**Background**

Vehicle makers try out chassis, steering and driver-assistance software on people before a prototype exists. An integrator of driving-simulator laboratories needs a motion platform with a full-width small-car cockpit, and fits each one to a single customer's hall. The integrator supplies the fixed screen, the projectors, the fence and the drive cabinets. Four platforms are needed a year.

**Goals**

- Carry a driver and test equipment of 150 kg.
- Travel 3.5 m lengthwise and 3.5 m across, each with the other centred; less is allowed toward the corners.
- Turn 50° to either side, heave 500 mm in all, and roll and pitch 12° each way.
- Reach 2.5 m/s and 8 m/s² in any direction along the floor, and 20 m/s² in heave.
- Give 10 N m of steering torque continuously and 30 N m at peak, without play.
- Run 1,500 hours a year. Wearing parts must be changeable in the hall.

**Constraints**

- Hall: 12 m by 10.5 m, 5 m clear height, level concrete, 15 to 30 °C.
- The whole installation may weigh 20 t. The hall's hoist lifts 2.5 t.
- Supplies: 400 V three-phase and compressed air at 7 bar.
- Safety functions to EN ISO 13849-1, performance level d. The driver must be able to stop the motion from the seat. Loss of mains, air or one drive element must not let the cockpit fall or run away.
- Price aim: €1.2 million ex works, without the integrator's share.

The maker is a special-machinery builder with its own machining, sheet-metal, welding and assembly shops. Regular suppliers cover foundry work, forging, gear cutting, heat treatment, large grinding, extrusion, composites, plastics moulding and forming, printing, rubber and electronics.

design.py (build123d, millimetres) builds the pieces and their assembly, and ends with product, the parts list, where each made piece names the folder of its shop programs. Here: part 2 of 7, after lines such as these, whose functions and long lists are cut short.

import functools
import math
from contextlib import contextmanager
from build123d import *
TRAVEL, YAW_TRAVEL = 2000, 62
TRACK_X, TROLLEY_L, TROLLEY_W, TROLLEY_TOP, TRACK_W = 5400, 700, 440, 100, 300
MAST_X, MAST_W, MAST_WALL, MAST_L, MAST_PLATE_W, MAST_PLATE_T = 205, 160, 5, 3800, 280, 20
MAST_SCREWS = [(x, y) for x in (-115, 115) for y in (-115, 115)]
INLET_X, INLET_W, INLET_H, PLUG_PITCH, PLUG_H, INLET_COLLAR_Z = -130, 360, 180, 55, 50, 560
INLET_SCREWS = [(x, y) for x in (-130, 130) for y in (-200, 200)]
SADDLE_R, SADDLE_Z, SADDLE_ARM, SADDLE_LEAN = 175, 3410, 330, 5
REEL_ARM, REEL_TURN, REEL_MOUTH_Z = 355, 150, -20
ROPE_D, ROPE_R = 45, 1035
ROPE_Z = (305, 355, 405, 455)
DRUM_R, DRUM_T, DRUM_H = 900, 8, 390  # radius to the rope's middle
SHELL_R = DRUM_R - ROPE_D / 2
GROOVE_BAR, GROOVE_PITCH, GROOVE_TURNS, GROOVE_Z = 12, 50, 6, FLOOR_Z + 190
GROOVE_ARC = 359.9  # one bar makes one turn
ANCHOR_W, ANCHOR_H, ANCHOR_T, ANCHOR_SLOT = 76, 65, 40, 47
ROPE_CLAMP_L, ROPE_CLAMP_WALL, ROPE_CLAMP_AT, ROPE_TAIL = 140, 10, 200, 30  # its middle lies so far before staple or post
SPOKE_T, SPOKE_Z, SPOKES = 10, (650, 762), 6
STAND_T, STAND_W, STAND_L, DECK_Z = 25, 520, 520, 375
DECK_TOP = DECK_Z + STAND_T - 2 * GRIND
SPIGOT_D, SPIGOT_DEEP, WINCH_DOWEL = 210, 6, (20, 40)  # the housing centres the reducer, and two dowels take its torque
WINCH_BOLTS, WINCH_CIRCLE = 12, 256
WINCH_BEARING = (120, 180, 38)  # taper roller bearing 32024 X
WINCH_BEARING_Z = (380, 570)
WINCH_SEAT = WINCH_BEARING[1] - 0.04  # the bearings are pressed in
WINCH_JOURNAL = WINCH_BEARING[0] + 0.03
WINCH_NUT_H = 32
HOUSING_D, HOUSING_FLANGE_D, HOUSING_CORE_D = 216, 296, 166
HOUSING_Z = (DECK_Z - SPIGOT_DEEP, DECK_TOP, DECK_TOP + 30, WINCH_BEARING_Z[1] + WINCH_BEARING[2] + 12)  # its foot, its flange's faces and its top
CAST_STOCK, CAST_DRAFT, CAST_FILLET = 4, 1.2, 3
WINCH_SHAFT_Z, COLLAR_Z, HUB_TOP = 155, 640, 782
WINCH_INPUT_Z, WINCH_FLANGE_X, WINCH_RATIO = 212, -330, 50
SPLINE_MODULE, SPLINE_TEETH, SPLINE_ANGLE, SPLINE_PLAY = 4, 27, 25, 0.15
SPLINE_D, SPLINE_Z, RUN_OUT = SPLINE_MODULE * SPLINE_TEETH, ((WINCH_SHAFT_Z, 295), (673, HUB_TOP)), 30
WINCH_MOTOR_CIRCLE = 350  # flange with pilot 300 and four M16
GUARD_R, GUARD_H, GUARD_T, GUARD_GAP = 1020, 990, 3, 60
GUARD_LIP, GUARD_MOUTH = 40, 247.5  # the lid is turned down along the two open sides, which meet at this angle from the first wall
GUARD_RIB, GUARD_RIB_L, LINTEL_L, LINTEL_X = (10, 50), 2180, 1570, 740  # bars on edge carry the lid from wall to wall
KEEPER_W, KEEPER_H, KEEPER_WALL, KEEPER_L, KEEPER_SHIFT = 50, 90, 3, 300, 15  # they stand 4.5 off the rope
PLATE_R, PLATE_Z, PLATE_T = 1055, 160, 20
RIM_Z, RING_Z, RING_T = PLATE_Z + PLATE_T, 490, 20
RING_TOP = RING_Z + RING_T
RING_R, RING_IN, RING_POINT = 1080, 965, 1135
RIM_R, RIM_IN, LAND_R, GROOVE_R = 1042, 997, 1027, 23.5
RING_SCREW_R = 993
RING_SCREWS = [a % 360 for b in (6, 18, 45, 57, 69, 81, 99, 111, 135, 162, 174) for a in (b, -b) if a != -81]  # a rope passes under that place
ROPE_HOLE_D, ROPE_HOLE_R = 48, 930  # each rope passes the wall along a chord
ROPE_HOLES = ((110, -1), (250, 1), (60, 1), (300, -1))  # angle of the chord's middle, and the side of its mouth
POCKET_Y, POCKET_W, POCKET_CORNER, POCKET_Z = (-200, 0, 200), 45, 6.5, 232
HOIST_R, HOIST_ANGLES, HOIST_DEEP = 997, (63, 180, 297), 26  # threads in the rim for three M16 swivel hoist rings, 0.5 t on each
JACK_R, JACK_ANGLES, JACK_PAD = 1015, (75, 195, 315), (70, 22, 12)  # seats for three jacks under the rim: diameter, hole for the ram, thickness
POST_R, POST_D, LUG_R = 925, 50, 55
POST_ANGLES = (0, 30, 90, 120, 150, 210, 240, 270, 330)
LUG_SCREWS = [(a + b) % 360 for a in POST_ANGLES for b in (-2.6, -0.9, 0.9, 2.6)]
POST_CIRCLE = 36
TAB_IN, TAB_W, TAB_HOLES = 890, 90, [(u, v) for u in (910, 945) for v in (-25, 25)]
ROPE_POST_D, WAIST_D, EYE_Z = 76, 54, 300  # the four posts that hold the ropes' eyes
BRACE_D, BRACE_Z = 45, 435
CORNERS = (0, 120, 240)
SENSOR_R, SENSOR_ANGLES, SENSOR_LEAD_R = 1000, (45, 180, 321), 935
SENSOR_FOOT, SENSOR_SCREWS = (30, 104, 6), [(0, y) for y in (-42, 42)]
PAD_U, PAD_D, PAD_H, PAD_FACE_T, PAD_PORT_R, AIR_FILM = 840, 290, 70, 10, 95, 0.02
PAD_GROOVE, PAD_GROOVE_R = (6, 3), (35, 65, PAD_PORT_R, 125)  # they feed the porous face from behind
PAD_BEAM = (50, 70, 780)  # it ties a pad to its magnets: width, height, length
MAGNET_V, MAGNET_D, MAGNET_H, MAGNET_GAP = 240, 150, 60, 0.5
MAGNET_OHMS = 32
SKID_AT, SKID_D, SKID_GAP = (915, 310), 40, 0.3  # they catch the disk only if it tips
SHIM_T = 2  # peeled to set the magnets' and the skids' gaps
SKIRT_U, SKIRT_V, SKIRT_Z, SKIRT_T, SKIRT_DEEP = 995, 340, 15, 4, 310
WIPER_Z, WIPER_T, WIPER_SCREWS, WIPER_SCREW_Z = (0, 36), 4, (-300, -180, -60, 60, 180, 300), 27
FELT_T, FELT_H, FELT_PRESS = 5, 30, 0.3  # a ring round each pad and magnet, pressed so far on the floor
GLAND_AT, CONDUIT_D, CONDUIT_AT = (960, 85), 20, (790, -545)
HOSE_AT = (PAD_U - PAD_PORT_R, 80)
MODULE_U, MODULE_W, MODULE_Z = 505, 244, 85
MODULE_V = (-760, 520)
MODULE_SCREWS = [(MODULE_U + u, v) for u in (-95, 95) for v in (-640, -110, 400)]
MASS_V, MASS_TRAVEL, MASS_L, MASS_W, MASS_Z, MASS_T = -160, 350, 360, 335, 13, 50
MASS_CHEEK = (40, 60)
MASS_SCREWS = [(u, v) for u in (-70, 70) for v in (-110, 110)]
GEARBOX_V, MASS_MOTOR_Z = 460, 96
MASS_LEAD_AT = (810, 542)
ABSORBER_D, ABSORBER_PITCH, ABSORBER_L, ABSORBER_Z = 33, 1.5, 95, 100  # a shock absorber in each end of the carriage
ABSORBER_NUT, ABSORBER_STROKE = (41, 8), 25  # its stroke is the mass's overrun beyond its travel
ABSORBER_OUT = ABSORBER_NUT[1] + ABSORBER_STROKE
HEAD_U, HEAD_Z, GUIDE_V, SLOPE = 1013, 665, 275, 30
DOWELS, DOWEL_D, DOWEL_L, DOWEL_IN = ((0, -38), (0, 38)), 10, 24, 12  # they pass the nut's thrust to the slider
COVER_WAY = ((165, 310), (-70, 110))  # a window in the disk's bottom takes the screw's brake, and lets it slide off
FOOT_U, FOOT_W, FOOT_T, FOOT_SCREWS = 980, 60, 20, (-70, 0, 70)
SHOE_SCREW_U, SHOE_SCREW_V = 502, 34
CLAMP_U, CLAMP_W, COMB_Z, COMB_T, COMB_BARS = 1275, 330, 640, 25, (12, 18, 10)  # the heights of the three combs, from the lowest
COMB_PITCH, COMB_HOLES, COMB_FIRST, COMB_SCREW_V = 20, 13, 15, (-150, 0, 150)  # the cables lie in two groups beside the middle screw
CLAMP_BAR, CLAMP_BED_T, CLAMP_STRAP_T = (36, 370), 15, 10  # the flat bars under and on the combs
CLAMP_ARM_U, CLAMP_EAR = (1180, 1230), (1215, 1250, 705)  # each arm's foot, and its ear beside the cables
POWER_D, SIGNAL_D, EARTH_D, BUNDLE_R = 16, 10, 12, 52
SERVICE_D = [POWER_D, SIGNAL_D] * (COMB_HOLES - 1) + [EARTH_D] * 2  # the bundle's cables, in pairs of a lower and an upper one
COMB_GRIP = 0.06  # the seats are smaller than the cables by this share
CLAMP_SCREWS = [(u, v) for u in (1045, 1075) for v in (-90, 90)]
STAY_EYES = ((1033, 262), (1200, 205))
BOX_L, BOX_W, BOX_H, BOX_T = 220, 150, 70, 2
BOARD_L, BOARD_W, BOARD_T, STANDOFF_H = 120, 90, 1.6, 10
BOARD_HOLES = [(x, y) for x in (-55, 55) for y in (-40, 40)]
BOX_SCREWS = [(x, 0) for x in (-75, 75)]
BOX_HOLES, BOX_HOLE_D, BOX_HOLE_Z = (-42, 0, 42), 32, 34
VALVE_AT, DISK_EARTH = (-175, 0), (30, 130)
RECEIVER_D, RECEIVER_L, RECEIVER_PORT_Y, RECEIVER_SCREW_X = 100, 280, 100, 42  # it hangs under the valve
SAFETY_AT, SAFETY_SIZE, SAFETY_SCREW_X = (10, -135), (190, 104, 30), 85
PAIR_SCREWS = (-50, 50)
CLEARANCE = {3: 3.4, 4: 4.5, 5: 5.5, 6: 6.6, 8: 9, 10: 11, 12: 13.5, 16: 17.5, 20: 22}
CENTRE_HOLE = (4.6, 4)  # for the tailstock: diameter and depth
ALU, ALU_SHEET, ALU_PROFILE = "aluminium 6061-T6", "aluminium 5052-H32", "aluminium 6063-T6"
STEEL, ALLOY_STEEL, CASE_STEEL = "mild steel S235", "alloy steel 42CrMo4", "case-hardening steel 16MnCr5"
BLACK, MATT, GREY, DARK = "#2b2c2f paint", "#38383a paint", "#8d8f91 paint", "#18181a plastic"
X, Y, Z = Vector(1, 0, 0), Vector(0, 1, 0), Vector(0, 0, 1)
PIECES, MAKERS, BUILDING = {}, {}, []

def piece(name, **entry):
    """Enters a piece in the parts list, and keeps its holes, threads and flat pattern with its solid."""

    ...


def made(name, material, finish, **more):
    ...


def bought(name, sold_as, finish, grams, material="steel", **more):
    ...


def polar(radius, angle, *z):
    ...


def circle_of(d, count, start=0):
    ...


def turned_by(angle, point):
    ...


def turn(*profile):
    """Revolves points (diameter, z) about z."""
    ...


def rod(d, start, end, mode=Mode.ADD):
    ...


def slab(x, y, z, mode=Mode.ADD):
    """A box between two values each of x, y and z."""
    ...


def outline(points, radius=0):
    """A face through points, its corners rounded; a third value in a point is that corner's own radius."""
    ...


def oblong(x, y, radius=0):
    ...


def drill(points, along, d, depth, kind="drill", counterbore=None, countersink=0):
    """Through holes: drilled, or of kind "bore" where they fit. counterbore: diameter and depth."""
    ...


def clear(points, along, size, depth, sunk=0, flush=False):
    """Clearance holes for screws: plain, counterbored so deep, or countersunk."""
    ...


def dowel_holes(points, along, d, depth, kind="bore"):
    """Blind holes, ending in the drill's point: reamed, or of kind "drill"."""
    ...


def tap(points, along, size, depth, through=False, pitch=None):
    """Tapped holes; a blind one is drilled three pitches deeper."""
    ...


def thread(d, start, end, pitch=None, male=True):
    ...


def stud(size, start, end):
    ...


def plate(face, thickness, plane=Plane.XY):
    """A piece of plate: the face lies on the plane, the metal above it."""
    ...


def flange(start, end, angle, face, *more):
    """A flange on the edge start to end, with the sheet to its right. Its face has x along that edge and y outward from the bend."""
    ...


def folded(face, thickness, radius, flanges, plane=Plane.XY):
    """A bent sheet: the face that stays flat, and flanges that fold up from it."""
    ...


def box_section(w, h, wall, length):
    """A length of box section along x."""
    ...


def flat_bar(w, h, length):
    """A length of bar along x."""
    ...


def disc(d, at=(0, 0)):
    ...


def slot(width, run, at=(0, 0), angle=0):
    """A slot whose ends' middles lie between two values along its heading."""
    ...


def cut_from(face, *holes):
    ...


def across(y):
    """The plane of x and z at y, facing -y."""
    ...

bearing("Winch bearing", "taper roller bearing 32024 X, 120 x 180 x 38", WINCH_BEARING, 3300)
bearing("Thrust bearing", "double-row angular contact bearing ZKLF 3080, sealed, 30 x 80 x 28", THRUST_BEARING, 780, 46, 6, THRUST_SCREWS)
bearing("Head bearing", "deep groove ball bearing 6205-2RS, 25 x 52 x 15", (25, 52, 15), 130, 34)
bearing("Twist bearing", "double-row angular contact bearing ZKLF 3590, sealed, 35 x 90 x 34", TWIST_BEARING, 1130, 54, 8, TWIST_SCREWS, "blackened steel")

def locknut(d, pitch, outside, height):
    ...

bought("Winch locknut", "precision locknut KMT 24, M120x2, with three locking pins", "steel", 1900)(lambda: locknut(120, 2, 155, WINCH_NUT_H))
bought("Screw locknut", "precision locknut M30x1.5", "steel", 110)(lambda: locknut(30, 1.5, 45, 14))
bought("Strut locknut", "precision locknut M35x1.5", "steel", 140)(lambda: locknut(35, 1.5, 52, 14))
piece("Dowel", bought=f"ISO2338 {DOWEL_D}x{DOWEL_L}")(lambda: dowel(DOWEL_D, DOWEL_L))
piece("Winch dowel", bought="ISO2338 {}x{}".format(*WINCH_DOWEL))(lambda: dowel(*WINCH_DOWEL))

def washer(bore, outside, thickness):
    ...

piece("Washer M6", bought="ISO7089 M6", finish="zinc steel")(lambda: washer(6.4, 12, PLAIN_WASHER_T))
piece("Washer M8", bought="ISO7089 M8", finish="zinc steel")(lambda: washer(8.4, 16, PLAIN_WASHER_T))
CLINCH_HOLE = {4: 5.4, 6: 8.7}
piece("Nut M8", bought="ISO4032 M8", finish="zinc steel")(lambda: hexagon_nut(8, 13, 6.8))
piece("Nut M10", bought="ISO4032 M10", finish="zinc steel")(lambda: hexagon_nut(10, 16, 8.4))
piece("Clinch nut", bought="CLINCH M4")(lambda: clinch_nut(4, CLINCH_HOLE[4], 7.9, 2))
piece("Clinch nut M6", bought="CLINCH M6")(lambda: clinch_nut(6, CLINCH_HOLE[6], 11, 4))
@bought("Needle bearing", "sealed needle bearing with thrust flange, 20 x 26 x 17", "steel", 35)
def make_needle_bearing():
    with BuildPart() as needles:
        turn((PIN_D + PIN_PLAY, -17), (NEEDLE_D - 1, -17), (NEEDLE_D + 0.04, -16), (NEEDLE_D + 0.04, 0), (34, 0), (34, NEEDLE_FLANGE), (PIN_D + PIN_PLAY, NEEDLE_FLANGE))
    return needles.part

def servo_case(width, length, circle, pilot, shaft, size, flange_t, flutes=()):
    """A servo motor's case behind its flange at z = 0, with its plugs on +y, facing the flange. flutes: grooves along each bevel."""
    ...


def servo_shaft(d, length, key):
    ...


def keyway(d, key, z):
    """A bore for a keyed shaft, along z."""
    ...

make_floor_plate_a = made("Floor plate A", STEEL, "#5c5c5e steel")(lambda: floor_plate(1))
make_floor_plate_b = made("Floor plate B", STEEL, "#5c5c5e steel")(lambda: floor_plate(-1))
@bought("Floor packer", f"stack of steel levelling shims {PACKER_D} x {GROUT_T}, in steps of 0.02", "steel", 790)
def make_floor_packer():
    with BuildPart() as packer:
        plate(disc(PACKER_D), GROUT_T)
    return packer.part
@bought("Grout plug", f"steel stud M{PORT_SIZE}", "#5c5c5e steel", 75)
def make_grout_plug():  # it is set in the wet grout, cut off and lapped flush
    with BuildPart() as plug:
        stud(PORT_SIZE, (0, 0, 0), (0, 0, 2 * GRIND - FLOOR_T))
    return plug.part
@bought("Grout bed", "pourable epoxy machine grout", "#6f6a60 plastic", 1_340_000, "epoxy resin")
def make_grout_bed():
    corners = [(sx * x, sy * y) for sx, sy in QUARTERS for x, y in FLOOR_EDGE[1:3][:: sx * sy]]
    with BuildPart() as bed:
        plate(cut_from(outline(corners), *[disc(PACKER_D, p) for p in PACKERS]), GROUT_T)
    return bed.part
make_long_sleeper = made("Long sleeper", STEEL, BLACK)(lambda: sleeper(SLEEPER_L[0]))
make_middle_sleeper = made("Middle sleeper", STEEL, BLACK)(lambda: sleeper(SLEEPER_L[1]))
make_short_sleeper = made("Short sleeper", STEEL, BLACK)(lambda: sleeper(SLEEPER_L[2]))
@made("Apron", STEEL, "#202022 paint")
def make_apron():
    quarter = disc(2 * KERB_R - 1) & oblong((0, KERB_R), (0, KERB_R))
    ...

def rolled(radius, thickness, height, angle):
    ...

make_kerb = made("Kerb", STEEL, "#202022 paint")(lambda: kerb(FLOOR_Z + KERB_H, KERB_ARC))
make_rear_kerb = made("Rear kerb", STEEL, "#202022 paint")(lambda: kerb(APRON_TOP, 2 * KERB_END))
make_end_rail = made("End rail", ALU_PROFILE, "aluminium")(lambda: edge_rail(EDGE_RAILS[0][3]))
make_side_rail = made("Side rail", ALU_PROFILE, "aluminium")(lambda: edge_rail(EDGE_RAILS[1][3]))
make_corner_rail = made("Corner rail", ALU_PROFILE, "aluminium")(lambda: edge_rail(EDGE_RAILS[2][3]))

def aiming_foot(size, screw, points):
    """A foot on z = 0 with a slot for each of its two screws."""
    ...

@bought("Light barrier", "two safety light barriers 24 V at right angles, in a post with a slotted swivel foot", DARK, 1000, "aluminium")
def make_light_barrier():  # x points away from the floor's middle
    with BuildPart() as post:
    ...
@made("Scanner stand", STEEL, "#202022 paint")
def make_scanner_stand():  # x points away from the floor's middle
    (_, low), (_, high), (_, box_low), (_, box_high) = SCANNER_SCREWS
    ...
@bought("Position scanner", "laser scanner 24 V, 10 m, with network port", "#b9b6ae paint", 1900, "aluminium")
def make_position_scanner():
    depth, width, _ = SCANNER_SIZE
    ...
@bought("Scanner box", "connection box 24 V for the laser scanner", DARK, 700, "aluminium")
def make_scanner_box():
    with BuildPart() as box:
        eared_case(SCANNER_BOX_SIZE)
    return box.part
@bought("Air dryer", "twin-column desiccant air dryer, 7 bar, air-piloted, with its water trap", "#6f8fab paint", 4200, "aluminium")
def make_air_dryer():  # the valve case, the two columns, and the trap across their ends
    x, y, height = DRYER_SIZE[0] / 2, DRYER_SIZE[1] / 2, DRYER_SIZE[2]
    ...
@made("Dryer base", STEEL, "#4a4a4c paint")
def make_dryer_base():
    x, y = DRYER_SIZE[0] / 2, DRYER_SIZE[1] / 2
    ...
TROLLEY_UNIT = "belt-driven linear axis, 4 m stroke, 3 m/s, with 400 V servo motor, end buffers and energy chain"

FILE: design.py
TRACK_END = TRAVEL + TROLLEY_L / 2


@bought("Trolley track", TROLLEY_UNIT, BLACK, 190000, "aluminium")
def make_trolley_track():
    half = TRACK_W / 2
    side = [(half, 0), (half, 10), (half - 50, 10), (half - 50, 50), (half - 20, 50), (half - 20, 70)]
    with BuildPart() as track:
        extrude(Plane.YZ * outline(side + [(-y, z) for y, z in side[::-1]]), amount=TRACK_END + 20, both=True)
        slab((-TRACK_END - 20, -TRACK_END), (-half, half), (0, 95))
        slab((TRACK_END, TRACK_END + 170), (-half, half), (0, 160))
        rod(140, (TRACK_END + 85, -half, 80), (TRACK_END + 85, -half - 420, 80))
    return track.part


@bought("Trolley", TROLLEY_UNIT, GREY, 32000, "aluminium")
def make_trolley():
    run, half = (-TROLLEY_L / 2, TROLLEY_L / 2), TRACK_W / 2
    with BuildPart() as carriage:
        slab(run, (-TROLLEY_W / 2, TROLLEY_W / 2), (72, TROLLEY_TOP))
        slab(run, (-half - 5, half + 5), (30, 72))
        slab(run, (19.95 - half, half - 19.95), (49.95, 70.05), Mode.SUBTRACT)
        slab(run, (49.5 - half, half - 49.5), (30, 50), Mode.SUBTRACT)
        tap([(INLET_X + x, y, TROLLEY_TOP) for x, y in INLET_SCREWS], -Z, 10, 20)
        tap([(MAST_X + x, y, TROLLEY_TOP) for x, y in MAST_SCREWS], -Z, 12, TROLLEY_TOP - 70.05, through=True)
    return carriage.part


# The bundle's section, in cable pitches, from its left to its right
PACKING = sorted(sorted(((i + j / 2 - 0.25, j * math.sqrt(3) / 2 - 0.15) for i in range(-4, 5) for j in range(-3, 4)), key=lambda p: math.hypot(*p))[: len(SERVICE_D)])


@bought("Service connector", "supply inlet box with power connectors for 400 V and 24 V, feedback, network and air connectors, and a swivelling strain-relief clamp", GREY, 18000, "aluminium")
def make_service_connector():
    half, top = INLET_W / 2, INLET_COLLAR_Z + 40
    with BuildPart() as box:
        slab((-half, half), (-TROLLEY_W / 2, TROLLEY_W / 2), (0, 10))
        slab((-half, half), (-half, half), (10, INLET_H))
        for side, up in PACKING:
            rod(34, (PLUG_PITCH * side, -PLUG_PITCH * up, INLET_H), (PLUG_PITCH * side, -PLUG_PITCH * up, INLET_H + PLUG_H))
        slab((half - 12, half), (-40, 40), (INLET_H, top))
        slab((0, half), (-40, 40), (top - 20, top))
        rod(2 * BUNDLE_R + 30, (0, 0, top - 80), (0, 0, top))
        rod(2 * BUNDLE_R, (0, 0, top - 80), (0, 0, top), Mode.SUBTRACT)
        clear([(*p, 10) for p in INLET_SCREWS], -Z, 10, 10)
    return box.part


@made("Mast", ALU_PROFILE, BLACK)
def make_mast():
    with BuildPart() as mast:
        box_section(MAST_W, MAST_W, MAST_WALL, MAST_L)
    return mast.part


@made("Mast plate", ALU, BLACK)
def make_mast_plate():
    with BuildPart() as end:
        plate(oblong(*[(-MAST_PLATE_W / 2, MAST_PLATE_W / 2)] * 2, 15), MAST_PLATE_T)
        clear([(*p, MAST_PLATE_T) for p in MAST_SCREWS], -Z, 12, MAST_PLATE_T)
    return end.part


@bought("Spring reel", "spring reel 700 N, 4 m of wire, 3 m/s, with wire-break catch, on a flanged arm", BLACK, 24000, "aluminium")
def make_spring_reel():
    arm, z = Plane.XY.rotated((0, 0, REEL_TURN)), REEL_MOUTH_Z
    with BuildPart() as reel:
        extrude(oblong(*[(-MAST_PLATE_W / 2, MAST_PLATE_W / 2)] * 2, 15), amount=25)
        extrude(arm.offset(25) * oblong((-60, REEL_ARM), (-30, 30)), amount=95)
        rod(260, *[arm.from_local_coords((REEL_ARM, y, z + 150)) for y in (-70, 70)])
        rod(40, polar(REEL_ARM, REEL_TURN, z), polar(REEL_ARM, REEL_TURN, z + 40))
        tap([(*p, 0) for p in MAST_SCREWS], Z, 12, 25, through=True)
    return reel.part


SADDLE_PIN = polar(SADDLE_ARM, 90 - SADDLE_LEAN)


@bought("Cable saddle", "hanging cable saddle with clamp bar, for a bundle of 100 mm", DARK, 4000, "PA6")
def make_cable_saddle():
    r, half, (x, z) = SADDLE_R, BUNDLE_R + 4, SADDLE_PIN
    cheek = outline([(-r - 40, 0, 10), (r + 40, 0, 10), (x + 40, z + 30), (-70, r + 2 * BUNDLE_R + 40), (-r - 40, r / 2)], 25)
    with BuildPart() as saddle:
        extrude(across(0) * (cut_from(disc(2 * r), disc(2 * r - 16)) & oblong((-r, r), (0, r))).face(), amount=half, both=True)
        for y in (-half - 8, half):
            extrude(across(y) * cheek, amount=8, dir=Y)
        rod(20, (x, -half, z), (x, half, z))
        rod(20, (0, -half, r + 2 * BUNDLE_R + 10), (0, half, r + 2 * BUNDLE_R + 10))
    return saddle.part


# ---------------------------------------------------------------- winch
STAND_X = (-320, STAND_L - 320)
STAND_EARTH = (-230, STAND_W / 2 + 105)
WINCH_DOWELS = circle_of(WINCH_CIRCLE, 2, 90 + 180 / WINCH_BOLTS)


@made("Winch base", STEEL, BLACK)
def make_winch_base():
    face = oblong((STAND_X[0] - 100, STAND_X[1] + 150), (-STAND_W / 2 - 130, STAND_W / 2 + 130), 30)
    anchors = [disc(28, (x, y)) for x in (STAND_X[0] - 40, STAND_X[1] + 90) for y in (-STAND_W / 2 - 70, STAND_W / 2 + 70)]  # M24 anchors
    with BuildPart() as base:
        plate(cut_from(face, *anchors), STAND_T)
        tap([(*STAND_EARTH, STAND_T)], -Z, 8, STAND_T, through=True)
    return base.part


@made("Winch side", STEEL, BLACK)
def make_winch_side():
    face = outline([(STAND_X[0] - 70, STAND_T), (STAND_X[1] + 120, STAND_T), (STAND_X[1] - 10, DECK_Z), (STAND_X[0] + 10, DECK_Z)])
    with BuildPart() as side:
        plate(cut_from(face, disc(140, (-60, 200))), STAND_T, across(STAND_T / 2))
    return side.part


@made("Winch deck", STEEL, BLACK)
def make_winch_deck():
    thickness = DECK_TOP - DECK_Z
    with BuildPart() as deck:
        plate(cut_from(oblong(STAND_X, (-STAND_W / 2, STAND_W / 2), 20), disc(SPIGOT_D + 0.6)), thickness)
        clear([(*p, thickness) for p in circle_of(WINCH_CIRCLE, WINCH_BOLTS)], -Z, 20, thickness)
        drill([(*p, thickness) for p in WINCH_DOWELS], -Z, WINCH_DOWEL[0], thickness, kind="bore")
    return deck.part


REDUCER = "bevel-helical reducer 50:1, 31 kN m peak, hollow shaft splined to order, module 4, 27 teeth"


def spline(hollow=False):
    """The section of the winch's spline shaft, or of the hole for it."""
    m, base = SPLINE_MODULE, SPLINE_D * math.cos(math.radians(SPLINE_ANGLE))
    root, tip = (SPLINE_D - 2 * m, SPLINE_D + 2.5 * m) if hollow else (SPLINE_D - 2.5 * m, SPLINE_D + 2 * m)
    thick = math.pi * m / 2 + 2 * SPLINE_PLAY * hollow
    involute = lambda d: math.tan(math.acos(base / d)) - math.acos(base / d)
    flank = [(d / 2, math.degrees(thick / SPLINE_D + involute(SPLINE_D) - involute(d))) for d in (root, (2 * root + tip) / 3, tip)]
    tooth = [(r, -a) for r, a in flank] + [(tip / 2, 0)] + flank[::-1] + [(root / 2, 180 / SPLINE_TEETH)]
    points = [polar(r, a + 360 * (k + 0.5) / SPLINE_TEETH) for k in range(SPLINE_TEETH) for r, a in tooth]
    return Face(Wire([Edge.make_three_point_arc(*[points[(k + i) % len(points)] for i in range(3)]) for k in range(0, len(points), 2)]))


@bought("Winch reducer", REDUCER, "#3c4650 paint", 270000, "cast iron")
def make_winch_reducer():
    with BuildPart() as case:
        extrude(Pos(0, 0, 45) * outline([(WINCH_FLANGE_X, -170, 0), (180, -170, 90), (180, 170, 90), (WINCH_FLANGE_X, 170, 0)]), amount=DECK_Z - 45)
        rod(150.1, (0, 0, 100), (0, 0, DECK_Z), Mode.SUBTRACT)
        rod(180.1, (0, 0, 109.95), (0, 0, 150.05), Mode.SUBTRACT)
        rod(170, (0, 0, 345), (0, 0, DECK_Z), Mode.SUBTRACT)
        rod(SPIGOT_D, (0, 0, DECK_Z - SPIGOT_DEEP - 1), (0, 0, DECK_Z), Mode.SUBTRACT)
        dowel_holes([(*p, DECK_Z) for p in WINCH_DOWELS], -Z, WINCH_DOWEL[0], WINCH_DOWEL[1] / 2 + 2)
        rod(80.1, (WINCH_FLANGE_X, 0, WINCH_INPUT_Z), (0, 0, WINCH_INPUT_Z), Mode.SUBTRACT)
        rod(100.1, (-180.05, 0, WINCH_INPUT_Z), (-149.95, 0, WINCH_INPUT_Z), Mode.SUBTRACT)
        rod(300, (WINCH_FLANGE_X, 0, WINCH_INPUT_Z), (WINCH_FLANGE_X + 5, 0, WINCH_INPUT_Z), Mode.SUBTRACT)
        tap([(*p, DECK_Z) for p in circle_of(WINCH_CIRCLE, WINCH_BOLTS)], -Z, 20, 40)
        tap([(WINCH_FLANGE_X, y, WINCH_INPUT_Z + z) for y, z in circle_of(WINCH_MOTOR_CIRCLE, 4, 45)], X, 16, 30)
    return case.part


@bought("Reducer output", REDUCER, "steel", 20000)
def make_reducer_output():
    with BuildPart() as sleeve:
        turn((0, 110), (180, 110), (180, 150), (150, 150), (150, 340), (0, 340))
        low, high = (z - 3 for z in SPLINE_Z[0])
        extrude(Pos(0, 0, low) * spline(hollow=True), amount=high - low, dir=Z, mode=Mode.SUBTRACT)
        rod(SPLINE_D + 3 * SPLINE_MODULE, (0, 0, high), (0, 0, 340), Mode.SUBTRACT)
    return sleeve.part


@bought("Reducer input", REDUCER, "steel", 8000)
def make_reducer_input():
    with BuildPart() as pinion:
        turn((0, 8), (80, 8), (80, 150), (100, 150), (100, 180), (80, 180), (80, 254), (0, 254))
        keyway(55, 16, (8, 112))
    return pinion.part


WINCH_MOTOR = "servo motor 400 V, 250 N m rated, 650 N m peak, 1600 rpm, with 400 N m spring brake and multiturn absolute encoder"
bought("Winch motor", WINCH_MOTOR, BLACK, 190000)(lambda: servo_case(316, 540, WINCH_MOTOR_CIRCLE, 300, 55, 16, 22))
bought("Winch motor shaft", WINCH_MOTOR, "steel", 3700)(lambda: servo_shaft(55, 110, 16))


@made("Winch housing", "cast iron", BLACK)
def make_winch_housing():  # its barrel, the flange's rim and the bore between the seats stay as cast
    bore, (low, high) = WINCH_SEAT, WINCH_BEARING_Z
    (foot, deck, flange_top, top), spigot, shoulder = HOUSING_Z, SPIGOT_D - 0.05, HOUSING_Z[2] + CAST_STOCK
    rim = [(drafted(HOUSING_FLANGE_D, z - deck), z) for z in (deck, flange_top)]
    barrel = [(HOUSING_D + 8, flange_top), (HOUSING_D + 8, shoulder), (HOUSING_D, shoulder), (drafted(HOUSING_D, top - shoulder), top)]
    seats = [(bore + 2, top), (bore, top - 1), (bore, high), (HOUSING_CORE_D, high), (HOUSING_CORE_D, low + WINCH_BEARING[2]), (bore, low + WINCH_BEARING[2]), (bore, foot + 1)]
    with BuildPart() as housing:
        turn((bore + 2, foot), (spigot - 2, foot), (spigot, foot + 1), (spigot, deck), *rim, *barrel, *seats)
        fillet(housing.edges().filter_by(GeomType.CIRCLE).filter_by(lambda edge: abs(2 * edge.radius - HOUSING_D) < 0.01), CAST_FILLET)
        clear([(*p, flange_top) for p in circle_of(WINCH_CIRCLE, WINCH_BOLTS)], -Z, 20, flange_top - deck)
    return housing.part


def drafted(d, height):
    """A cast diameter so far toward the pattern's narrow end."""
    return d - 2 * height * math.tan(math.radians(CAST_DRAFT))


@made("Winch spacer", STEEL, "steel")
def make_winch_spacer():  # between the inner rings; its length is ground to set the bearings' preload
    bore, length = WINCH_BEARING[0] + 1, WINCH_BEARING_Z[1] - WINCH_BEARING_Z[0] - WINCH_BEARING[2]
    with BuildPart() as spacer:
        turn((bore, 0), (140, 0), (140, length), (bore, length))
    return spacer.part


@bought("Winch seal", "radial lip seal 140 x 180 x 12, NBR", "black rubber", 180, "rubber NBR")
def make_winch_seal():
    with BuildPart() as seal:
        turn((180, 1), (180, 12), (140, 12), (140, 6), (150, 9), (172, 9), (172, 1))
    return seal.part


@made("Winch shaft", ALLOY_STEEL, "steel")
def make_winch_shaft():  # a neck behind each spline lets the hob run out
    seat, low, collar, top = WINCH_BEARING[0], WINCH_BEARING_Z[0], WINCH_BEARING_Z[1] + WINCH_BEARING[2], HUB_TOP - 2
    start = low - WINCH_NUT_H - 5
    tip, neck, lower, upper = SPLINE_D + 2 * SPLINE_MODULE, SPLINE_D - 2.5 * SPLINE_MODULE - 1, SPLINE_Z[0][1], SPLINE_Z[1][0]
    foot = [(0, WINCH_SHAFT_Z + CENTRE_HOLE[1]), (CENTRE_HOLE[0], WINCH_SHAFT_Z), (tip - 4, WINCH_SHAFT_Z), (tip, WINCH_SHAFT_Z + 2), (tip, lower - 14), (neck, lower), (neck, lower + RUN_OUT), (tip, lower + RUN_OUT + 14), (tip, start)]
    head = [(neck + 4, COLLAR_Z), (neck, COLLAR_Z + 2), (neck, upper), (tip, upper + 14), (tip, top - 2), (tip - 4, top), (0, top)]
    with BuildPart() as shaft:
        turn(*foot, (seat, start + 2), (seat, low + 3), (WINCH_JOURNAL, low + 4), (WINCH_JOURNAL, collar), (140, collar), (140, COLLAR_Z), *head)
        thread(seat, (0, 0, start), (0, 0, low + 3), 2)
        for first, last in SPLINE_Z:
            extrude(Pos(0, 0, first) * cut_from(disc(130), spline()), amount=last - first, dir=Z, mode=Mode.SUBTRACT)
        tap([(0, 0, top)], -Z, 20, 40)
    return shaft.part


@made("Drum hub", STEEL, BLACK)
def make_drum_hub():
    low, high, bore = SPOKE_Z[0] + SPOKE_T, SPOKE_Z[1], SPLINE_D - 2 * SPLINE_MODULE
    with BuildPart() as hub:
        turn((bore + 2, COLLAR_Z), (200, COLLAR_Z), (200, low), (220, low), (220, high), (200, high), (200, HUB_TOP), (bore + 2, HUB_TOP), (bore, HUB_TOP - 1), (bore, COLLAR_Z + 1))
        extrude(Pos(0, 0, COLLAR_Z) * spline(hollow=True), amount=HUB_TOP - COLLAR_Z, dir=Z, mode=Mode.SUBTRACT)
    return hub.part


@made("Drum spokes", STEEL, BLACK)
def make_drum_spokes():
    rim = SHELL_R - DRUM_T - 0.05
    window = (disc(2 * rim - 160) & outline([(190, -52), (1000, -520), (1000, 520), (190, 52)])).face()
    window = window.fillet_2d(25, window.vertices())
    with BuildPart() as wheel:
        plate(cut_from(disc(2 * rim), disc(200.6), *[Rot(0, 0, 360 * k / SPOKES) * window for k in range(SPOKES)]), SPOKE_T)
    return wheel.part


@made("Drum shell", STEEL, BLACK)
def make_drum_shell():
    with BuildPart() as shell:
        rolled(SHELL_R - DRUM_T, DRUM_T, DRUM_H, 360)
    return shell.part


@made("Drum groove bar", STEEL, BLACK)
def make_drum_groove_bar():  # welded on, it makes a V groove: the rope meets its sloping flanks, and none of its edges
    coil = Wire(Edge.make_helix(GROOVE_PITCH, GROOVE_PITCH * GROOVE_ARC / 360, SHELL_R + GROOVE_BAR / 2))
    with BuildPart() as bar:
        sweep(Plane(coil @ 0, x_dir=X, z_dir=coil % 0) * outline(circle_of(2 * GROOVE_BAR / math.sqrt(3), 6, 30)), coil, is_frenet=True)
    return bar.part


@made("Rope anchor", STEEL, BLACK)
def make_rope_anchor():  # a staple welded on the drum; the edges under the rope's eye are ground round
    half, slot = ANCHOR_W / 2, ANCHOR_SLOT / 2
    way_through = oblong((-ANCHOR_SLOT, ANCHOR_SLOT), (-slot, slot), slot - 1)
    with BuildPart() as anchor:
        plate(cut_from(outline([(0, -half, 0), (ANCHOR_H, -half), (ANCHOR_H, half), (0, half, 0)], 25), way_through), ANCHOR_T, Plane.XY.offset(-ANCHOR_T / 2))
    return anchor.part


def loop_clamp():  # it grips the rope's tail against its standing part; its halves and bolts are drawn as one piece
    half, side, width = ROPE_CLAMP_L / 2, ROPE_D + ROPE_CLAMP_WALL, ROPE_D / 2 + ROPE_CLAMP_WALL
    with BuildPart() as clamp:
        extrude(Plane.YZ * oblong((-side, side), (-width, width), 14), amount=half, both=True)
        slab((-half, half), (-20, 20), (-width - 10, width + 10))
        extrude(Plane.YZ * slot(ROPE_D, (-ROPE_D / 2, ROPE_D / 2)), amount=half, both=True, mode=Mode.SUBTRACT)
    return clamp.part


LOOP_CLAMP = "bolted two-piece loop clamp for 45 mm fibre rope, with bell mouths, 60 kN"
bought("Rope clamp", LOOP_CLAMP, "aluminium", 2200, "aluminium")(loop_clamp)
bought("Drum clamp", f"{LOOP_CLAMP}, with a weld-on base", "steel", 4600)(loop_clamp)


@made("Drum cap", STEEL, "blackened steel")
def make_drum_cap():
    with BuildPart() as cap:
        plate(cut_from(disc(170), disc(21)), 15)
    return cap.part


GUARD_BEND = 6
GUARD_SIDE = 2 * (GUARD_R - GUARD_T - GUARD_BEND) * math.tan(math.radians(22.5))


@made("Guard wall", STEEL, "#202022 paint")
def make_guard_wall():
    side = oblong((0, GUARD_H), (0, GUARD_SIDE))
    wings = [flange((0, GUARD_SIDE), (GUARD_H, GUARD_SIDE), 45, side), flange((GUARD_H, 0), (0, 0), 45, side)]
    with BuildPart() as wall:
        folded(side, GUARD_T, GUARD_BEND, wings, Plane((GUARD_R, -GUARD_SIDE / 2, 0), x_dir=Z, z_dir=-X))
    return wall.part


@made("Rope keeper", STEEL, "#202022 paint")
def make_rope_keeper():  # a slack rope can't leave its groove under it
    with BuildPart() as keeper:
        box_section(KEEPER_W, KEEPER_H, KEEPER_WALL, KEEPER_L)
    return keeper.part


@made("Guard lid", STEEL, "#202022 paint")
def make_guard_lid():  # x points between the two open sides
    corners = [Vector(p) for p in circle_of(2 * (GUARD_R + 8) / math.cos(math.radians(22.5)), 8)]
    edges = [(p + (q - p).normalized() * GUARD_T, q - (q - p).normalized() * GUARD_T) for p, q in ((corners[1], corners[0]), (corners[0], corners[-1]))]
    lips = [flange(p, q, 90, oblong((0, (q - p).length), (0, GUARD_LIP))) for p, q in edges]
    with BuildPart() as lid:
        folded(outline([(p.X, p.Y, 20 * (1 < k < 7)) for k, p in enumerate(corners)]), GUARD_T, GUARD_T, lips, Plane((0, 0, GUARD_T), x_dir=X, z_dir=-Z))
    return lid.part


def guard_bar(length):
    with BuildPart() as bar:
        flat_bar(*GUARD_RIB, length)
    return bar.part


make_guard_rib = made("Guard rib", STEEL, "#202022 paint")(lambda: guard_bar(GUARD_RIB_L))
make_guard_lintel = made("Guard lintel", STEEL, "#202022 paint")(lambda: guard_bar(LINTEL_L))


# ---------------------------------------------------------------- disk
def thrice(points, z):
    """The points of one corner of the disk, at all three corners."""
    return [turned_by(corner, (*p, z)) for corner in CORNERS for p in points]


def either_side(*points):
    return [(u, side * v) for u, v in points for side in (-1, 1)]


SHOE_SCREWS = either_side((SHOE_SCREW_U, GUIDE_V - SHOE_SCREW_V), (SHOE_SCREW_U, GUIDE_V + SHOE_SCREW_V))
VALVE_SCREWS = [(VALVE_AT[0], VALVE_AT[1] + y) for y in PAIR_SCREWS]

RECEIVER_SCREWS = [(x, 0) for x in (-RECEIVER_SCREW_X, RECEIVER_SCREW_X)]
SAFETY_SCREWS = [(x, 0) for x in (-SAFETY_SCREW_X, SAFETY_SCREW_X)]
POST_SCREWS = circle_of(POST_CIRCLE, 6)


@made("Disk bottom", ALU_SHEET, BLACK)
def make_disk_bottom():
    ways = [disc(d, p[:2]) for d, at in ((36, HOSE_AT), (50, MASS_LEAD_AT), (CONDUIT_D + 2, CONDUIT_AT)) for p in thrice([at], 0)]
    ways += [disc(20, polar(SENSOR_LEAD_R, a)) for a in SENSOR_ANGLES]
    ways += [disc(30, (VALVE_AT[0], y)) for y in (-RECEIVER_PORT_Y, RECEIVER_PORT_Y)]
    ways += [Rot(0, 0, corner) * Pos(0, v) * oblong(*COVER_WAY, 15) for corner in CORNERS for v in (-GUIDE_V, GUIDE_V)]
    with BuildPart() as bottom:
        plate(cut_from(disc(2 * PLATE_R), *ways), PLATE_T)
        clear(thrice(MODULE_SCREWS + either_side(SKID_AT), PLATE_T) + [(VALVE_AT[0] + x, y, PLATE_T) for x, y in RECEIVER_SCREWS], -Z, 8, PLATE_T)
        clear(thrice(either_side((PAD_U, MAGNET_V)), PLATE_T), -Z, 16, PLATE_T)
        tap(thrice([(PAD_U, 0)], PLATE_T), -Z, 20, PLATE_T, through=True)
        tap(thrice(SHOE_SCREWS, PLATE_T), -Z, 10, PLATE_T, through=True)
        tap([turned_by(a, (SENSOR_R + u, v, 0)) for a in SENSOR_ANGLES for u, v in SENSOR_SCREWS], Z, 6, PLATE_T, through=True)
        tap([(*p, PLATE_T) for p in BOX_SCREWS + VALVE_SCREWS] + [(SAFETY_AT[0] + x, SAFETY_AT[1], PLATE_T) for x, _ in SAFETY_SCREWS], -Z, 6, PLATE_T, through=True)
        tap([(*DISK_EARTH, PLATE_T)], -Z, 8, PLATE_T, through=True)
    return bottom.part


@made("Jack pad", ALU_SHEET, BLACK)
def make_jack_pad():
    outside, hole, thickness = JACK_PAD
    with BuildPart() as pad:
        plate(cut_from(disc(outside), disc(hole)), thickness)
    return pad.part


@made("Pad beam", ALU, BLACK)
def make_pad_beam():
    w, h, length = PAD_BEAM
    with BuildPart() as beam:
        flat_bar(w, h, length)
        clear([(length / 2 + v, 0, h / 2) for v in (-MAGNET_V, MAGNET_V)], -Z, 16, h)
    return beam.part


def rim_section():
    """The wall's extruded section, in radius and height: a plain band, four rope grooves and a land for the ring."""
    half = math.sqrt(GROOVE_R**2 - (ROPE_R - LAND_R) ** 2)
    first, last = ROPE_Z[0] - half, ROPE_Z[-1] + half
    edges, here = [], (LAND_R, first)
    for z in ROPE_Z:
        if z > ROPE_Z[0]:
            edges.append(Edge.make_line(here, (LAND_R, z - half)))
        here = (LAND_R, z + half)
        edges.append(Edge.make_three_point_arc((LAND_R, z - half), (ROPE_R - GROOVE_R, z), here))
    rest = [here, (RIM_R, last + 4), (RIM_R, RING_Z), (RING_SCREW_R - 14, RING_Z), (RING_SCREW_R - 14, RING_Z - 32), (RIM_IN, RING_Z - 50), (RIM_IN, first - 8), (RIM_R - 18, first - 30), (RIM_R - 18, RIM_Z), (RIM_R, RIM_Z), (RIM_R, first - 6), (LAND_R, first)]
    return Face(Wire(edges + [Edge.make_line(p, q) for p, q in zip(rest, rest[1:])]))


def rim_segment(start, angle):  # no lathe or mill here takes the welded disk, so its grooves stay as rolled, and shims set what it carries
    BUILDING[-1].update(arc=(start, angle))
    inside = lambda a: (a - start) % 360 < angle
    with BuildPart() as segment:
        revolve(Rot(0, 0, start) * (Plane.XZ * rim_section()), Axis.Z, angle)
        if inside(0):
            half = POCKET_W / 2
            extrude([Plane.YZ.offset(RIM_R) * oblong((y - half, y + half), (POCKET_Z - half, POCKET_Z + half), POCKET_CORNER) for y in POCKET_Y], amount=RIM_R - RIM_IN, dir=-X, mode=Mode.SUBTRACT)
        tap([polar(RING_SCREW_R, a, RING_Z) for a in RING_SCREWS if inside(a)], -Z, 10, 22)
        tap([polar(RING_SCREW_R, a, RING_Z) for a in LUG_SCREWS if inside(a)], -Z, 8, 20)
        for a in HOIST_ANGLES:
            if inside(a) or inside(a - 180) and inside(0):  # the two end segments are alike
                tap([polar(HOIST_R, a if inside(a) else 0, RING_Z)], -Z, 16, HOIST_DEEP)
        for (a, side), z in zip(ROPE_HOLES, ROPE_Z):
            if inside(a):  # the edge that the rope bends over is filed round
                drill([turned_by(a, (ROPE_HOLE_R, side * 530, z))], turned_by(a, (0, -side, 0)), ROPE_HOLE_D, 380)
    return segment.part


make_rim_end = made("Rim end", ALU_PROFILE, BLACK)(lambda: rim_segment(-30, 60))
make_rim_right = made("Rim right", ALU_PROFILE, BLACK)(lambda: rim_segment(30, 120))
make_rim_left = made("Rim left", ALU_PROFILE, BLACK)(lambda: rim_segment(210, 120))

FOOT_HOLES = either_side(*[(FOOT_U, GUIDE_V + v) for v in FOOT_SCREWS])


def on_posts(points, z):
    return [turned_by(a, (POST_R + u, v, z)) for a in POST_ANGLES for u, v in points]


@made("Top ring", ALU, BLACK)
def make_top_ring():
    point = outline([polar(RING_R - 1, -24), (RING_POINT, -70), (RING_POINT, 70), polar(RING_R - 1, 24)])
    ring = disc(2 * RING_R).fuse(point, Rot(0, 0, 180) * point).clean().face()
    lugs = [Rot(0, 0, a) * outline([(POST_R - LUG_R, -LUG_R, LUG_R - 1), (1000, -LUG_R), (1000, LUG_R), (POST_R - LUG_R, LUG_R, LUG_R - 1)]) for a in POST_ANGLES]
    tab = outline([(-TAB_IN, -TAB_W / 2, 8), (-TAB_IN, TAB_W / 2, 8), (-1000, TAB_W / 2), (-1000, -TAB_W / 2)])
    with BuildPart() as top:
        plate(cut_from(ring, cut_from(disc(2 * RING_IN), *lugs, tab)), RING_T)
        clear([polar(RING_SCREW_R, a, RING_T) for a in RING_SCREWS], -Z, 10, RING_T, flush=True)
        clear([polar(RING_SCREW_R, a, RING_T) for a in LUG_SCREWS], -Z, 8, RING_T, flush=True)
        clear(on_posts(POST_SCREWS, RING_T), -Z, 6, RING_T, flush=True)
        clear([polar(HOIST_R, a, RING_T) for a in HOIST_ANGLES], -Z, 16, RING_T)
        drill(on_posts([(0, 0)], RING_T), -Z, DOWEL_D, RING_T, kind="bore")
        tap([(-u, v, RING_T) for u, v in TAB_HOLES], -Z, 8, RING_T, through=True)
        tap(thrice(FOOT_HOLES, RING_T) + [(*p, RING_T) for p in CLAMP_SCREWS + either_side(STAY_EYES[0])], -Z, 10, RING_T, through=True)
    return top.part


def post_head(height):
    """Six screws hold the ring down on a post, and a dowel takes the pull across."""
    tap([(*p, height) for p in POST_SCREWS], -Z, 6, 18)
    dowel_holes([(0, 0, height)], -Z, DOWEL_D, DOWEL_IN + 2)


@made("Post", ALU, BLACK)
def make_post():
    height = RING_Z - RIM_Z
    with BuildPart() as post:
        turn((0, 0), (POST_D, 0), (POST_D, height), (0, height))
        post_head(height)
    return post.part


@made("Rope post", ALU, BLACK)
def make_rope_post():
    height, low, high = RING_Z - RIM_Z, *(EYE_Z - RIM_Z + side * (ROPE_D + 1) / 2 for side in (-1, 1))
    with BuildPart() as post:
        turn((0, 0), (ROPE_POST_D, 0), (ROPE_POST_D, low - 20), (WAIST_D, low), (WAIST_D, high), (ROPE_POST_D, high + 20), (ROPE_POST_D, high + 27), (POST_D, high + 40), (POST_D, height), (0, height))
        post_head(height)
    return post.part


@made("Brace", ALU, BLACK)
def make_brace():
    length = POST_R - 22
    BUILDING[-1].update(section={"type": "tube", "d": BRACE_D, "wall": 4}, length=length)
    with BuildPart() as brace:
        extrude(Plane.YZ * cut_from(disc(BRACE_D), disc(BRACE_D - 8)), amount=length)
        drill([(length / 2 + side * POST_R / 2, 0, 30) for side in (-1, 1)], -Z, POST_D, 60)
    return brace.part


@made("Pad skirt", ALU_SHEET, BLACK)
def make_pad_skirt():
    height, half = PLATE_Z - SKIRT_Z, SKIRT_V - 2 * SKIRT_T - 2
    side = oblong((0, height), (0, SKIRT_DEEP))
    pierced = cut_from(side, disc(CONDUIT_D + 0.4, (PLATE_Z - GLAND_AT[1], SKIRT_U - 2 * SKIRT_T - 2 - GLAND_AT[0])))
    wings = [flange((0, half), (height, half), 90, side), flange((height, -half), (0, -half), 90, pierced)]
    with BuildPart() as skirt:
        folded(oblong((0, height), (-half, half)), SKIRT_T, SKIRT_T + 2, wings, Plane((SKIRT_U, 0, SKIRT_Z), x_dir=Z, z_dir=-X))
        drill([(SKIRT_U, v, WIPER_SCREW_Z) for v in WIPER_SCREWS], -X, CLINCH_HOLE[4], SKIRT_T, kind="bore")
    return skirt.part


@bought("Wiper", "strip brush in an aluminium holder, 650 long", DARK, 160, "aluminium")
def make_wiper():  # it sweeps the coarse grit aside
    half = WIPER_SCREWS[-1] + 25
    with BuildPart() as wiper:
        slab((0, WIPER_T), (-half, half), (SKIRT_Z, WIPER_Z[1]))
        slab((1, WIPER_T - 1), (-half, half), (WIPER_Z[0], SKIRT_Z))
        clear([(WIPER_T, v, WIPER_SCREW_Z) for v in WIPER_SCREWS], -X, 4, WIPER_T)
    return wiper.part


def felt_ring(bore):  # it wipes the floor whichever way the disk goes, and lets the pad's air out; its band is left off
    return washer(bore, bore + 2 * FELT_T, FELT_H)


bought("Pad wiper", f"felt wiper ring {PAD_D} x {FELT_T} x {FELT_H} with band clip", "#8a8a86 plastic", 90, "felt")(lambda: felt_ring(PAD_D))
bought("Magnet wiper", f"felt wiper ring {MAGNET_D} x {FELT_T} x {FELT_H} with band clip", "#8a8a86 plastic", 50, "felt")(lambda: felt_ring(MAGNET_D))
CONDUIT_GLAND = "gland M20x1.5 for 20 mm corrugated conduit, with its nut"


@bought("Conduit gland", CONDUIT_GLAND, "chrome", 60, "brass")
def make_conduit_gland():
    with BuildPart() as gland:
        turn((14, -11), (CONDUIT_D, -11), (CONDUIT_D, 0), (30, 0), (30, 8), (26, 8), (26, 16), (31, 16), (31, 32), (CONDUIT_D + 1, 32), (CONDUIT_D + 1, 10), (14, 10))
        thread(CONDUIT_D, (0, 0, 0), (0, 0, -11), 1.5)
    return gland.part


bought("Conduit gland nut", CONDUIT_GLAND, "chrome", 10, "brass")(lambda: locknut(CONDUIT_D, 1.5, 29, 5))

G14 = (13.16, 1.337)  # pipe thread G1/4


@made("Air pad", ALU, "aluminium")
def make_air_pad():
    (width, depth), height = PAD_GROOVE, PAD_H - PAD_FACE_T
    rings = [cut_from(disc(2 * r + width), disc(2 * r - width)) for r in PAD_GROOVE_R]
    with BuildPart() as pad:
        turn((0, 0), (PAD_D - 2, 0), (PAD_D, 1), (PAD_D, height - 2), (PAD_D - 4, height), (0, height))
        extrude([*rings, slot(width, (PAD_GROOVE_R[0], PAD_GROOVE_R[-1]), angle=180)], amount=depth, dir=Z, mode=Mode.SUBTRACT)
        tap([(0, 0, height)], -Z, 20, 24)
        tap([(-PAD_PORT_R, 0, height)], -Z, G14[0], 14, pitch=G14[1])
        drill([(-PAD_PORT_R, 0, 0)], Z, 5, height - 17)
    return pad.part


@bought("Pad face", f"porous graphite air-bearing disc {PAD_D} x {PAD_FACE_T}, its rim sealed", "#3a3a3c plastic", 1150, "graphite")
def make_pad_face():  # it throttles the air right at the film, and slides without scoring if the pad lands; lapped after bonding
    with BuildPart() as face:
        turn((0, 0), (PAD_D - 2, 0), (PAD_D, 1), (PAD_D, PAD_FACE_T), (0, PAD_FACE_T))
    return face.part


@bought("Ball pin", "ball-jointed pad mount, M20 studs at both ends, 40 kN", "steel", 1500)
def make_ball_pin():  # the pad tilts on the ball to follow the floor; drawn as one rigid piece
    top = PLATE_Z - PAD_H - AIR_FILM
    with BuildPart() as pin:
        turn((0, 0), (70, 0), (70, 14), (52, 34), (0, 34))
        add(Pos(0, 0, 36) * Solid.make_sphere(22))
        rod(28, (0, 0, 50), (0, 0, top))
        extrude(Pos(0, 0, top - 20) * outline(circle_of(53, 6)), amount=20)
        stud(20, (0, 0, 0), (0, 0, -20))
        stud(20, (0, 0, top), (0, 0, top + 20))
    return pin.part


@bought("Air elbow", "push-in elbow G1/4 for 10 mm hose", "brass", 40, "brass")
def make_air_elbow():
    with BuildPart() as elbow:
        turn((0, -9), (G14[0], -9), (G14[0], 0), (18, 0), (18, 30), (0, 30))
        rod(16, (0, 0, 20), (0, 26, 20))
        rod(5, (0, 0, -9), (0, 0, 22), Mode.SUBTRACT)
        rod(8, (0, 0, 20), (0, 26, 20), Mode.SUBTRACT)
        thread(G14[0], (0, 0, 0), (0, 0, -9), G14[1])
    return elbow.part


COIL = (70, 124, 40)  # inside, outside, depth


@made("Magnet core", STEEL, "blackened steel")
def make_magnet_core():
    top = PLATE_Z - SHIM_T - MAGNET_GAP
    with BuildPart() as core:
        turn((0, 0), (MAGNET_D, 0), (MAGNET_D, MAGNET_H - 3), (MAGNET_D - 6, MAGNET_H), (60, MAGNET_H), (60, top), (0, top))
        extrude(cut_from(disc(COIL[1]), disc(COIL[0])), amount=COIL[2], mode=Mode.SUBTRACT)
        tap([(0, 0, top)], -Z, 16, 34)
        drill([(-50, 0, MAGNET_H)], -Z, 8, MAGNET_H - COIL[2])
    return core.part


@bought("Magnet coil", f"potted magnet coil 24 V, {MAGNET_OHMS} ohm", "copper", 1900, "copper")
def make_magnet_coil():
    with BuildPart() as coil:
        turn((COIL[0] + 0.2, 2), (COIL[1] - 0.2, 2), (COIL[1] - 0.2, COIL[2]), (COIL[0] + 0.2, COIL[2]))
    return coil.part


@made("Skid", "acetal (POM)", DARK)
def make_skid():
    top = PLATE_Z - SHIM_T - SKID_GAP
    with BuildPart() as skid:
        turn((0, 0), (SKID_D - 6, 0), (SKID_D, 3), (SKID_D, top), (0, top))
        tap([(0, 0, top)], -Z, 8, 24)
    return skid.part


bought("Magnet shim", f"laminated peel shim 17 x 60 x {SHIM_T}, layers of 0.05", "steel", 41)(lambda: washer(17, 60, SHIM_T))
bought("Skid shim", f"laminated peel shim 9 x 40 x {SHIM_T}, layers of 0.05", "steel", 19)(lambda: washer(9, SKID_D, SHIM_T))


@bought("Floor sensor", "safety laser distance sensor 24 V on a stalk with a slotted swivel foot", "#b01c18 plastic", 420, "aluminium")
def make_floor_sensor():  # z points down
    with BuildPart() as sensor:
        aiming_foot(SENSOR_FOOT, 6, SENSOR_SCREWS)
        rod(22, (0, 0, 0), (0, 0, 85))
        extrude(Pos(0, 0, 85) * oblong((-24, 24), (-33, 33), 10), amount=5)
        extrude(Pos(0, 0, 90) * oblong((-18, 18), (-28, 28), 5), amount=40)
        for y in (-24, 24):
            rod(8, (0, y, 81), (0, y, 85))
    return sensor.part


MODULE = "belt-driven linear actuator, 700 mm stroke and 25 mm overrun each way, with planetary gearbox 5:1 and 400 V servo motor with brake and absolute encoder"
CARRIAGE_L = 300


@bought("Compensator guide", MODULE, BLACK, 38000, "aluminium")
def make_compensator_guide():
    reach = MASS_TRAVEL + CARRIAGE_L / 2 + ABSORBER_OUT
    run = (MASS_V - reach, MASS_V + reach)
    with BuildPart() as guide:
        slab((MODULE_U - MODULE_W / 2, MODULE_U + MODULE_W / 2), MODULE_V, (MODULE_Z, PLATE_Z))
        slab((MODULE_U + MODULE_W / 2 - 130, MODULE_U + MODULE_W / 2), (GEARBOX_V - 58, MODULE_V[1]), (38, MODULE_Z))
        slab((MODULE_U - 80.05, MODULE_U + 80.05), run, (MODULE_Z + 9.95, MODULE_Z + 40.05), Mode.SUBTRACT)
        slab((MODULE_U - 51, MODULE_U + 51), run, (MODULE_Z, MODULE_Z + 10), Mode.SUBTRACT)
        tap([(*p, PLATE_Z) for p in MODULE_SCREWS], -Z, 8, 18)
    return guide.part


@bought("Compensator carriage", MODULE, "aluminium", 6000, "aluminium")
def make_compensator_carriage():
    run, low = (-CARRIAGE_L / 2, CARRIAGE_L / 2), MASS_Z + MASS_T
    with BuildPart() as carriage:
        slab((-100, 100), run, (low, MODULE_Z - 1))
        slab((-50, 50), run, (low, MODULE_Z + 10))
        slab((-80, 80), run, (MODULE_Z + 10, MODULE_Z + 40))
        tap([(*p, low) for p in MASS_SCREWS], Z, 12, MODULE_Z - 1 - low, through=True)
        for end in (-1, 1):
            tap([(0, end * CARRIAGE_L / 2, ABSORBER_Z)], -end * Y, ABSORBER_D, ABSORBER_L + 5, pitch=ABSORBER_PITCH)
    return carriage.part


@bought("Shock absorber", "hydraulic safety shock absorber M33x1.5 with locknut, 25 mm stroke, 500 J", "blackened steel", 600)
def make_shock_absorber():
    flats, height = ABSORBER_NUT
    with BuildPart() as absorber:
        rod(ABSORBER_D, (0, 0, 0), (0, 0, -ABSORBER_L))
        thread(ABSORBER_D, (0, 0, 0), (0, 0, -ABSORBER_L), ABSORBER_PITCH)
        with BuildSketch():
            RegularPolygon(flats / 2, 6, major_radius=False)
        extrude(amount=height)
        rod(25, (0, 0, height), (0, 0, ABSORBER_OUT))  # the plunger is drawn out, as one with the body
    return absorber.part


@bought("Compensator motor", MODULE, BLACK, 16000)
def make_compensator_motor():
    with BuildPart() as motor:
        rod(112, (0, 0, 0), (110, 0, 0))
        slab((110, 150), (-58, 58), (-58, 58))
        extrude(Plane.YZ.offset(150) * outline(circle_of(132, 8, 22.5)), amount=230)
        extrude(Plane.YZ.offset(380) * outline(circle_of(124, 8, 22.5)), amount=40)
        for z in (-18, 18):
            rod(24, (340, 55, z), (340, 95, z))
            rod(22, (340, 82, z), (290, 82, z))
    return motor.part


@made("Mass plate", STEEL, "blackened steel")
def make_mass_plate():
    with BuildPart() as mass:
        plate(oblong((-MASS_W / 2, MASS_W / 2), (-MASS_L / 2, MASS_L / 2), 6), MASS_T)
        clear([(*p, 0) for p in MASS_SCREWS], Z, 12, MASS_T, flush=True)
    return mass.part


@made("Mass cheek", STEEL, "blackened steel")
def make_mass_cheek():
    with BuildPart() as cheek:
        flat_bar(*MASS_CHEEK, MASS_L - 20)
    return cheek.part


# Cable clamp
CLAMP_T = 10


@made("Clamp foot", ALU, BLACK)
def make_clamp_foot():
    half = [(1025, 130), (1100, 130), (CLAMP_ARM_U[0], STAY_EYES[1][1] + 20), (CLAMP_ARM_U[1] - 8, STAY_EYES[1][1] + 20), (CLAMP_ARM_U[1] + 14, CLAMP_W / 2 - 12), (RING_POINT, 70)]
    with BuildPart() as foot:
        plate(outline(half + [(u, -v) for u, v in half[::-1]], 10), CLAMP_T)
        clear([(*p, CLAMP_T) for p in CLAMP_SCREWS], -Z, 10, CLAMP_T)
        tap([(*p, CLAMP_T) for p in either_side(STAY_EYES[1])], -Z, 10, CLAMP_T, through=True)
    return foot.part


@made("Clamp cheek", ALU, BLACK)
def make_clamp_cheek():
    low, shelf, half = RING_TOP + CLAMP_T, COMB_Z - CLAMP_BED_T, CLAMP_BAR[0] / 2
    (front, rear), (ear_front, ear_rear, top) = CLAMP_ARM_U, CLAMP_EAR
    arm = [(front, low, 0), (rear, low, 0), (ear_rear, shelf - 35, 40), (CLAMP_U + half, shelf - 14, 5), (CLAMP_U + half, shelf, 0), (ear_rear, shelf, 5), (ear_rear, top), (ear_front, top)]
    with BuildPart() as cheek:
        plate(outline(arm, 14), CLAMP_T, across(CLAMP_T / 2))
    return cheek.part


def clamp_bar(thickness):
    plate(oblong(*[(-size / 2, size / 2) for size in CLAMP_BAR], 4), thickness)


@made("Clamp bed", ALU, BLACK)
def make_clamp_bed():
    with BuildPart() as bed:
        clamp_bar(CLAMP_BED_T)
        tap([(0, v, CLAMP_BED_T) for v in COMB_SCREW_V], -Z, 8, CLAMP_BED_T, through=True)
    return bed.part


COMB_V = sorted((-1) ** (k + 1) * (COMB_FIRST + k // 2 * COMB_PITCH) for k in range(COMB_HOLES))


def comb(height, *rows):
    """rows: the height of an edge, and which row of cables lies in it."""
    face = oblong((-CLAMP_W / 2 + 1, CLAMP_W / 2 - 1), (0, height))
    seats = [disc(round(d * (1 - COMB_GRIP), 1), (v, z)) for z, row in rows for v, d in zip(COMB_V, SERVICE_D[row::2])]
    with BuildPart() as bar:
        plate(cut_from(face, *seats), COMB_T, Plane.YZ.offset(-COMB_T / 2))
        clear([(0, v, height) for v in COMB_SCREW_V], -Z, 8, height)
    return bar.part


make_outer_comb = made("Outer comb", "acetal (POM)", DARK)(lambda: comb(COMB_BARS[0], (COMB_BARS[0], 0)))
make_middle_comb = made("Middle comb", "acetal (POM)", DARK)(lambda: comb(COMB_BARS[1], (0, 0), (COMB_BARS[1], 1)))
make_top_comb = made("Top comb", "acetal (POM)", DARK)(lambda: comb(COMB_BARS[2], (0, 1)))


@made("Clamp strap", ALU, "#6a6e76 paint")
def make_clamp_strap():  # it lies on the combs, so that they can't bow
    with BuildPart() as strap:
        clamp_bar(CLAMP_STRAP_T)
        clear([(0, v, CLAMP_STRAP_T) for v in COMB_SCREW_V], -Z, 8, CLAMP_STRAP_T, flush=True)
    return strap.part


STAY_L = math.dist(*STAY_EYES)


@bought("Clamp stay", "adjustable link with two M10 rod ends and spacers", "chrome", 420)
def make_clamp_stay():
    with BuildPart() as stay:
        rod(12, (0, 0, 30), (STAY_L, 0, 30))
        rod(24, (40, 0, 30), (STAY_L - 55, 0, 30))
        rod(28, (0, 0, 0), (0, 0, 40))
        rod(28, (STAY_L, 0, CLAMP_T), (STAY_L, 0, 40))
        clear([(0, 0, 40), (STAY_L, 0, 40)], -Z, 10, 40)
    return stay.part

# Pad control
@made("Control box", ALU_SHEET, "aluminium")
def make_control_box():
    x, y = BOX_L / 2 - 2 * BOX_T, BOX_W / 2
    wall = cut_from(oblong((0, BOX_W), (0, BOX_H - 4 * BOX_T)), *[disc(BOX_HOLE_D, (y + v, BOX_HOLE_Z - 2 * BOX_T)) for v in BOX_HOLES])
    lip = oblong((0, BOX_W), (0, 18))
    end = lambda start, stop: flange(start, stop, 90, wall, flange((0, BOX_H - 4 * BOX_T), (BOX_W, BOX_H - 4 * BOX_T), 90, lip))
    holes = [disc(CLEARANCE[6], p) for p in BOX_SCREWS]
    with BuildPart() as box:
        folded(cut_from(oblong((-x, x), (-y, y)), *holes), BOX_T, BOX_T, [end((x, y), (x, -y)), end((-x, -y), (-x, y))])
        drill([(*p, BOX_T) for p in BOARD_HOLES], -Z, 4.2, BOX_T, kind="bore")
        drill([(*p, BOX_H) for p in LID_SCREWS], -Z, CLINCH_HOLE[4], BOX_T, kind="bore")
    return box.part


LID_SCREWS = [(x, y) for x in (-BOX_L / 2 + 14, BOX_L / 2 - 14) for y in (-50, 50)]


@made("Control box lid", ALU_SHEET, "aluminium")
def make_control_box_lid():
    x, y = BOX_L / 2, BOX_W / 2 + 0.5
    side = oblong((0, BOX_L), (0, BOX_H - 2 * BOX_T))
    with BuildPart() as lid:
        folded(oblong((-x, x), (-y, y)), BOX_T, BOX_T, [flange((-x, y), (x, y), 90, side), flange((x, -y), (-x, -y), 90, side)])
        clear([(*p, 0) for p in LID_SCREWS], Z, 4, BOX_T)
    return lid.part


@piece("Standoff", bought=f"STANDOFF M3x{STANDOFF_H + BOX_T}")
def make_standoff():
    with BuildPart() as standoff:
        turn((3, 0), (4.2, 0), (4.2, STANDOFF_H + BOX_T), (3, STANDOFF_H + BOX_T))
    return standoff.part
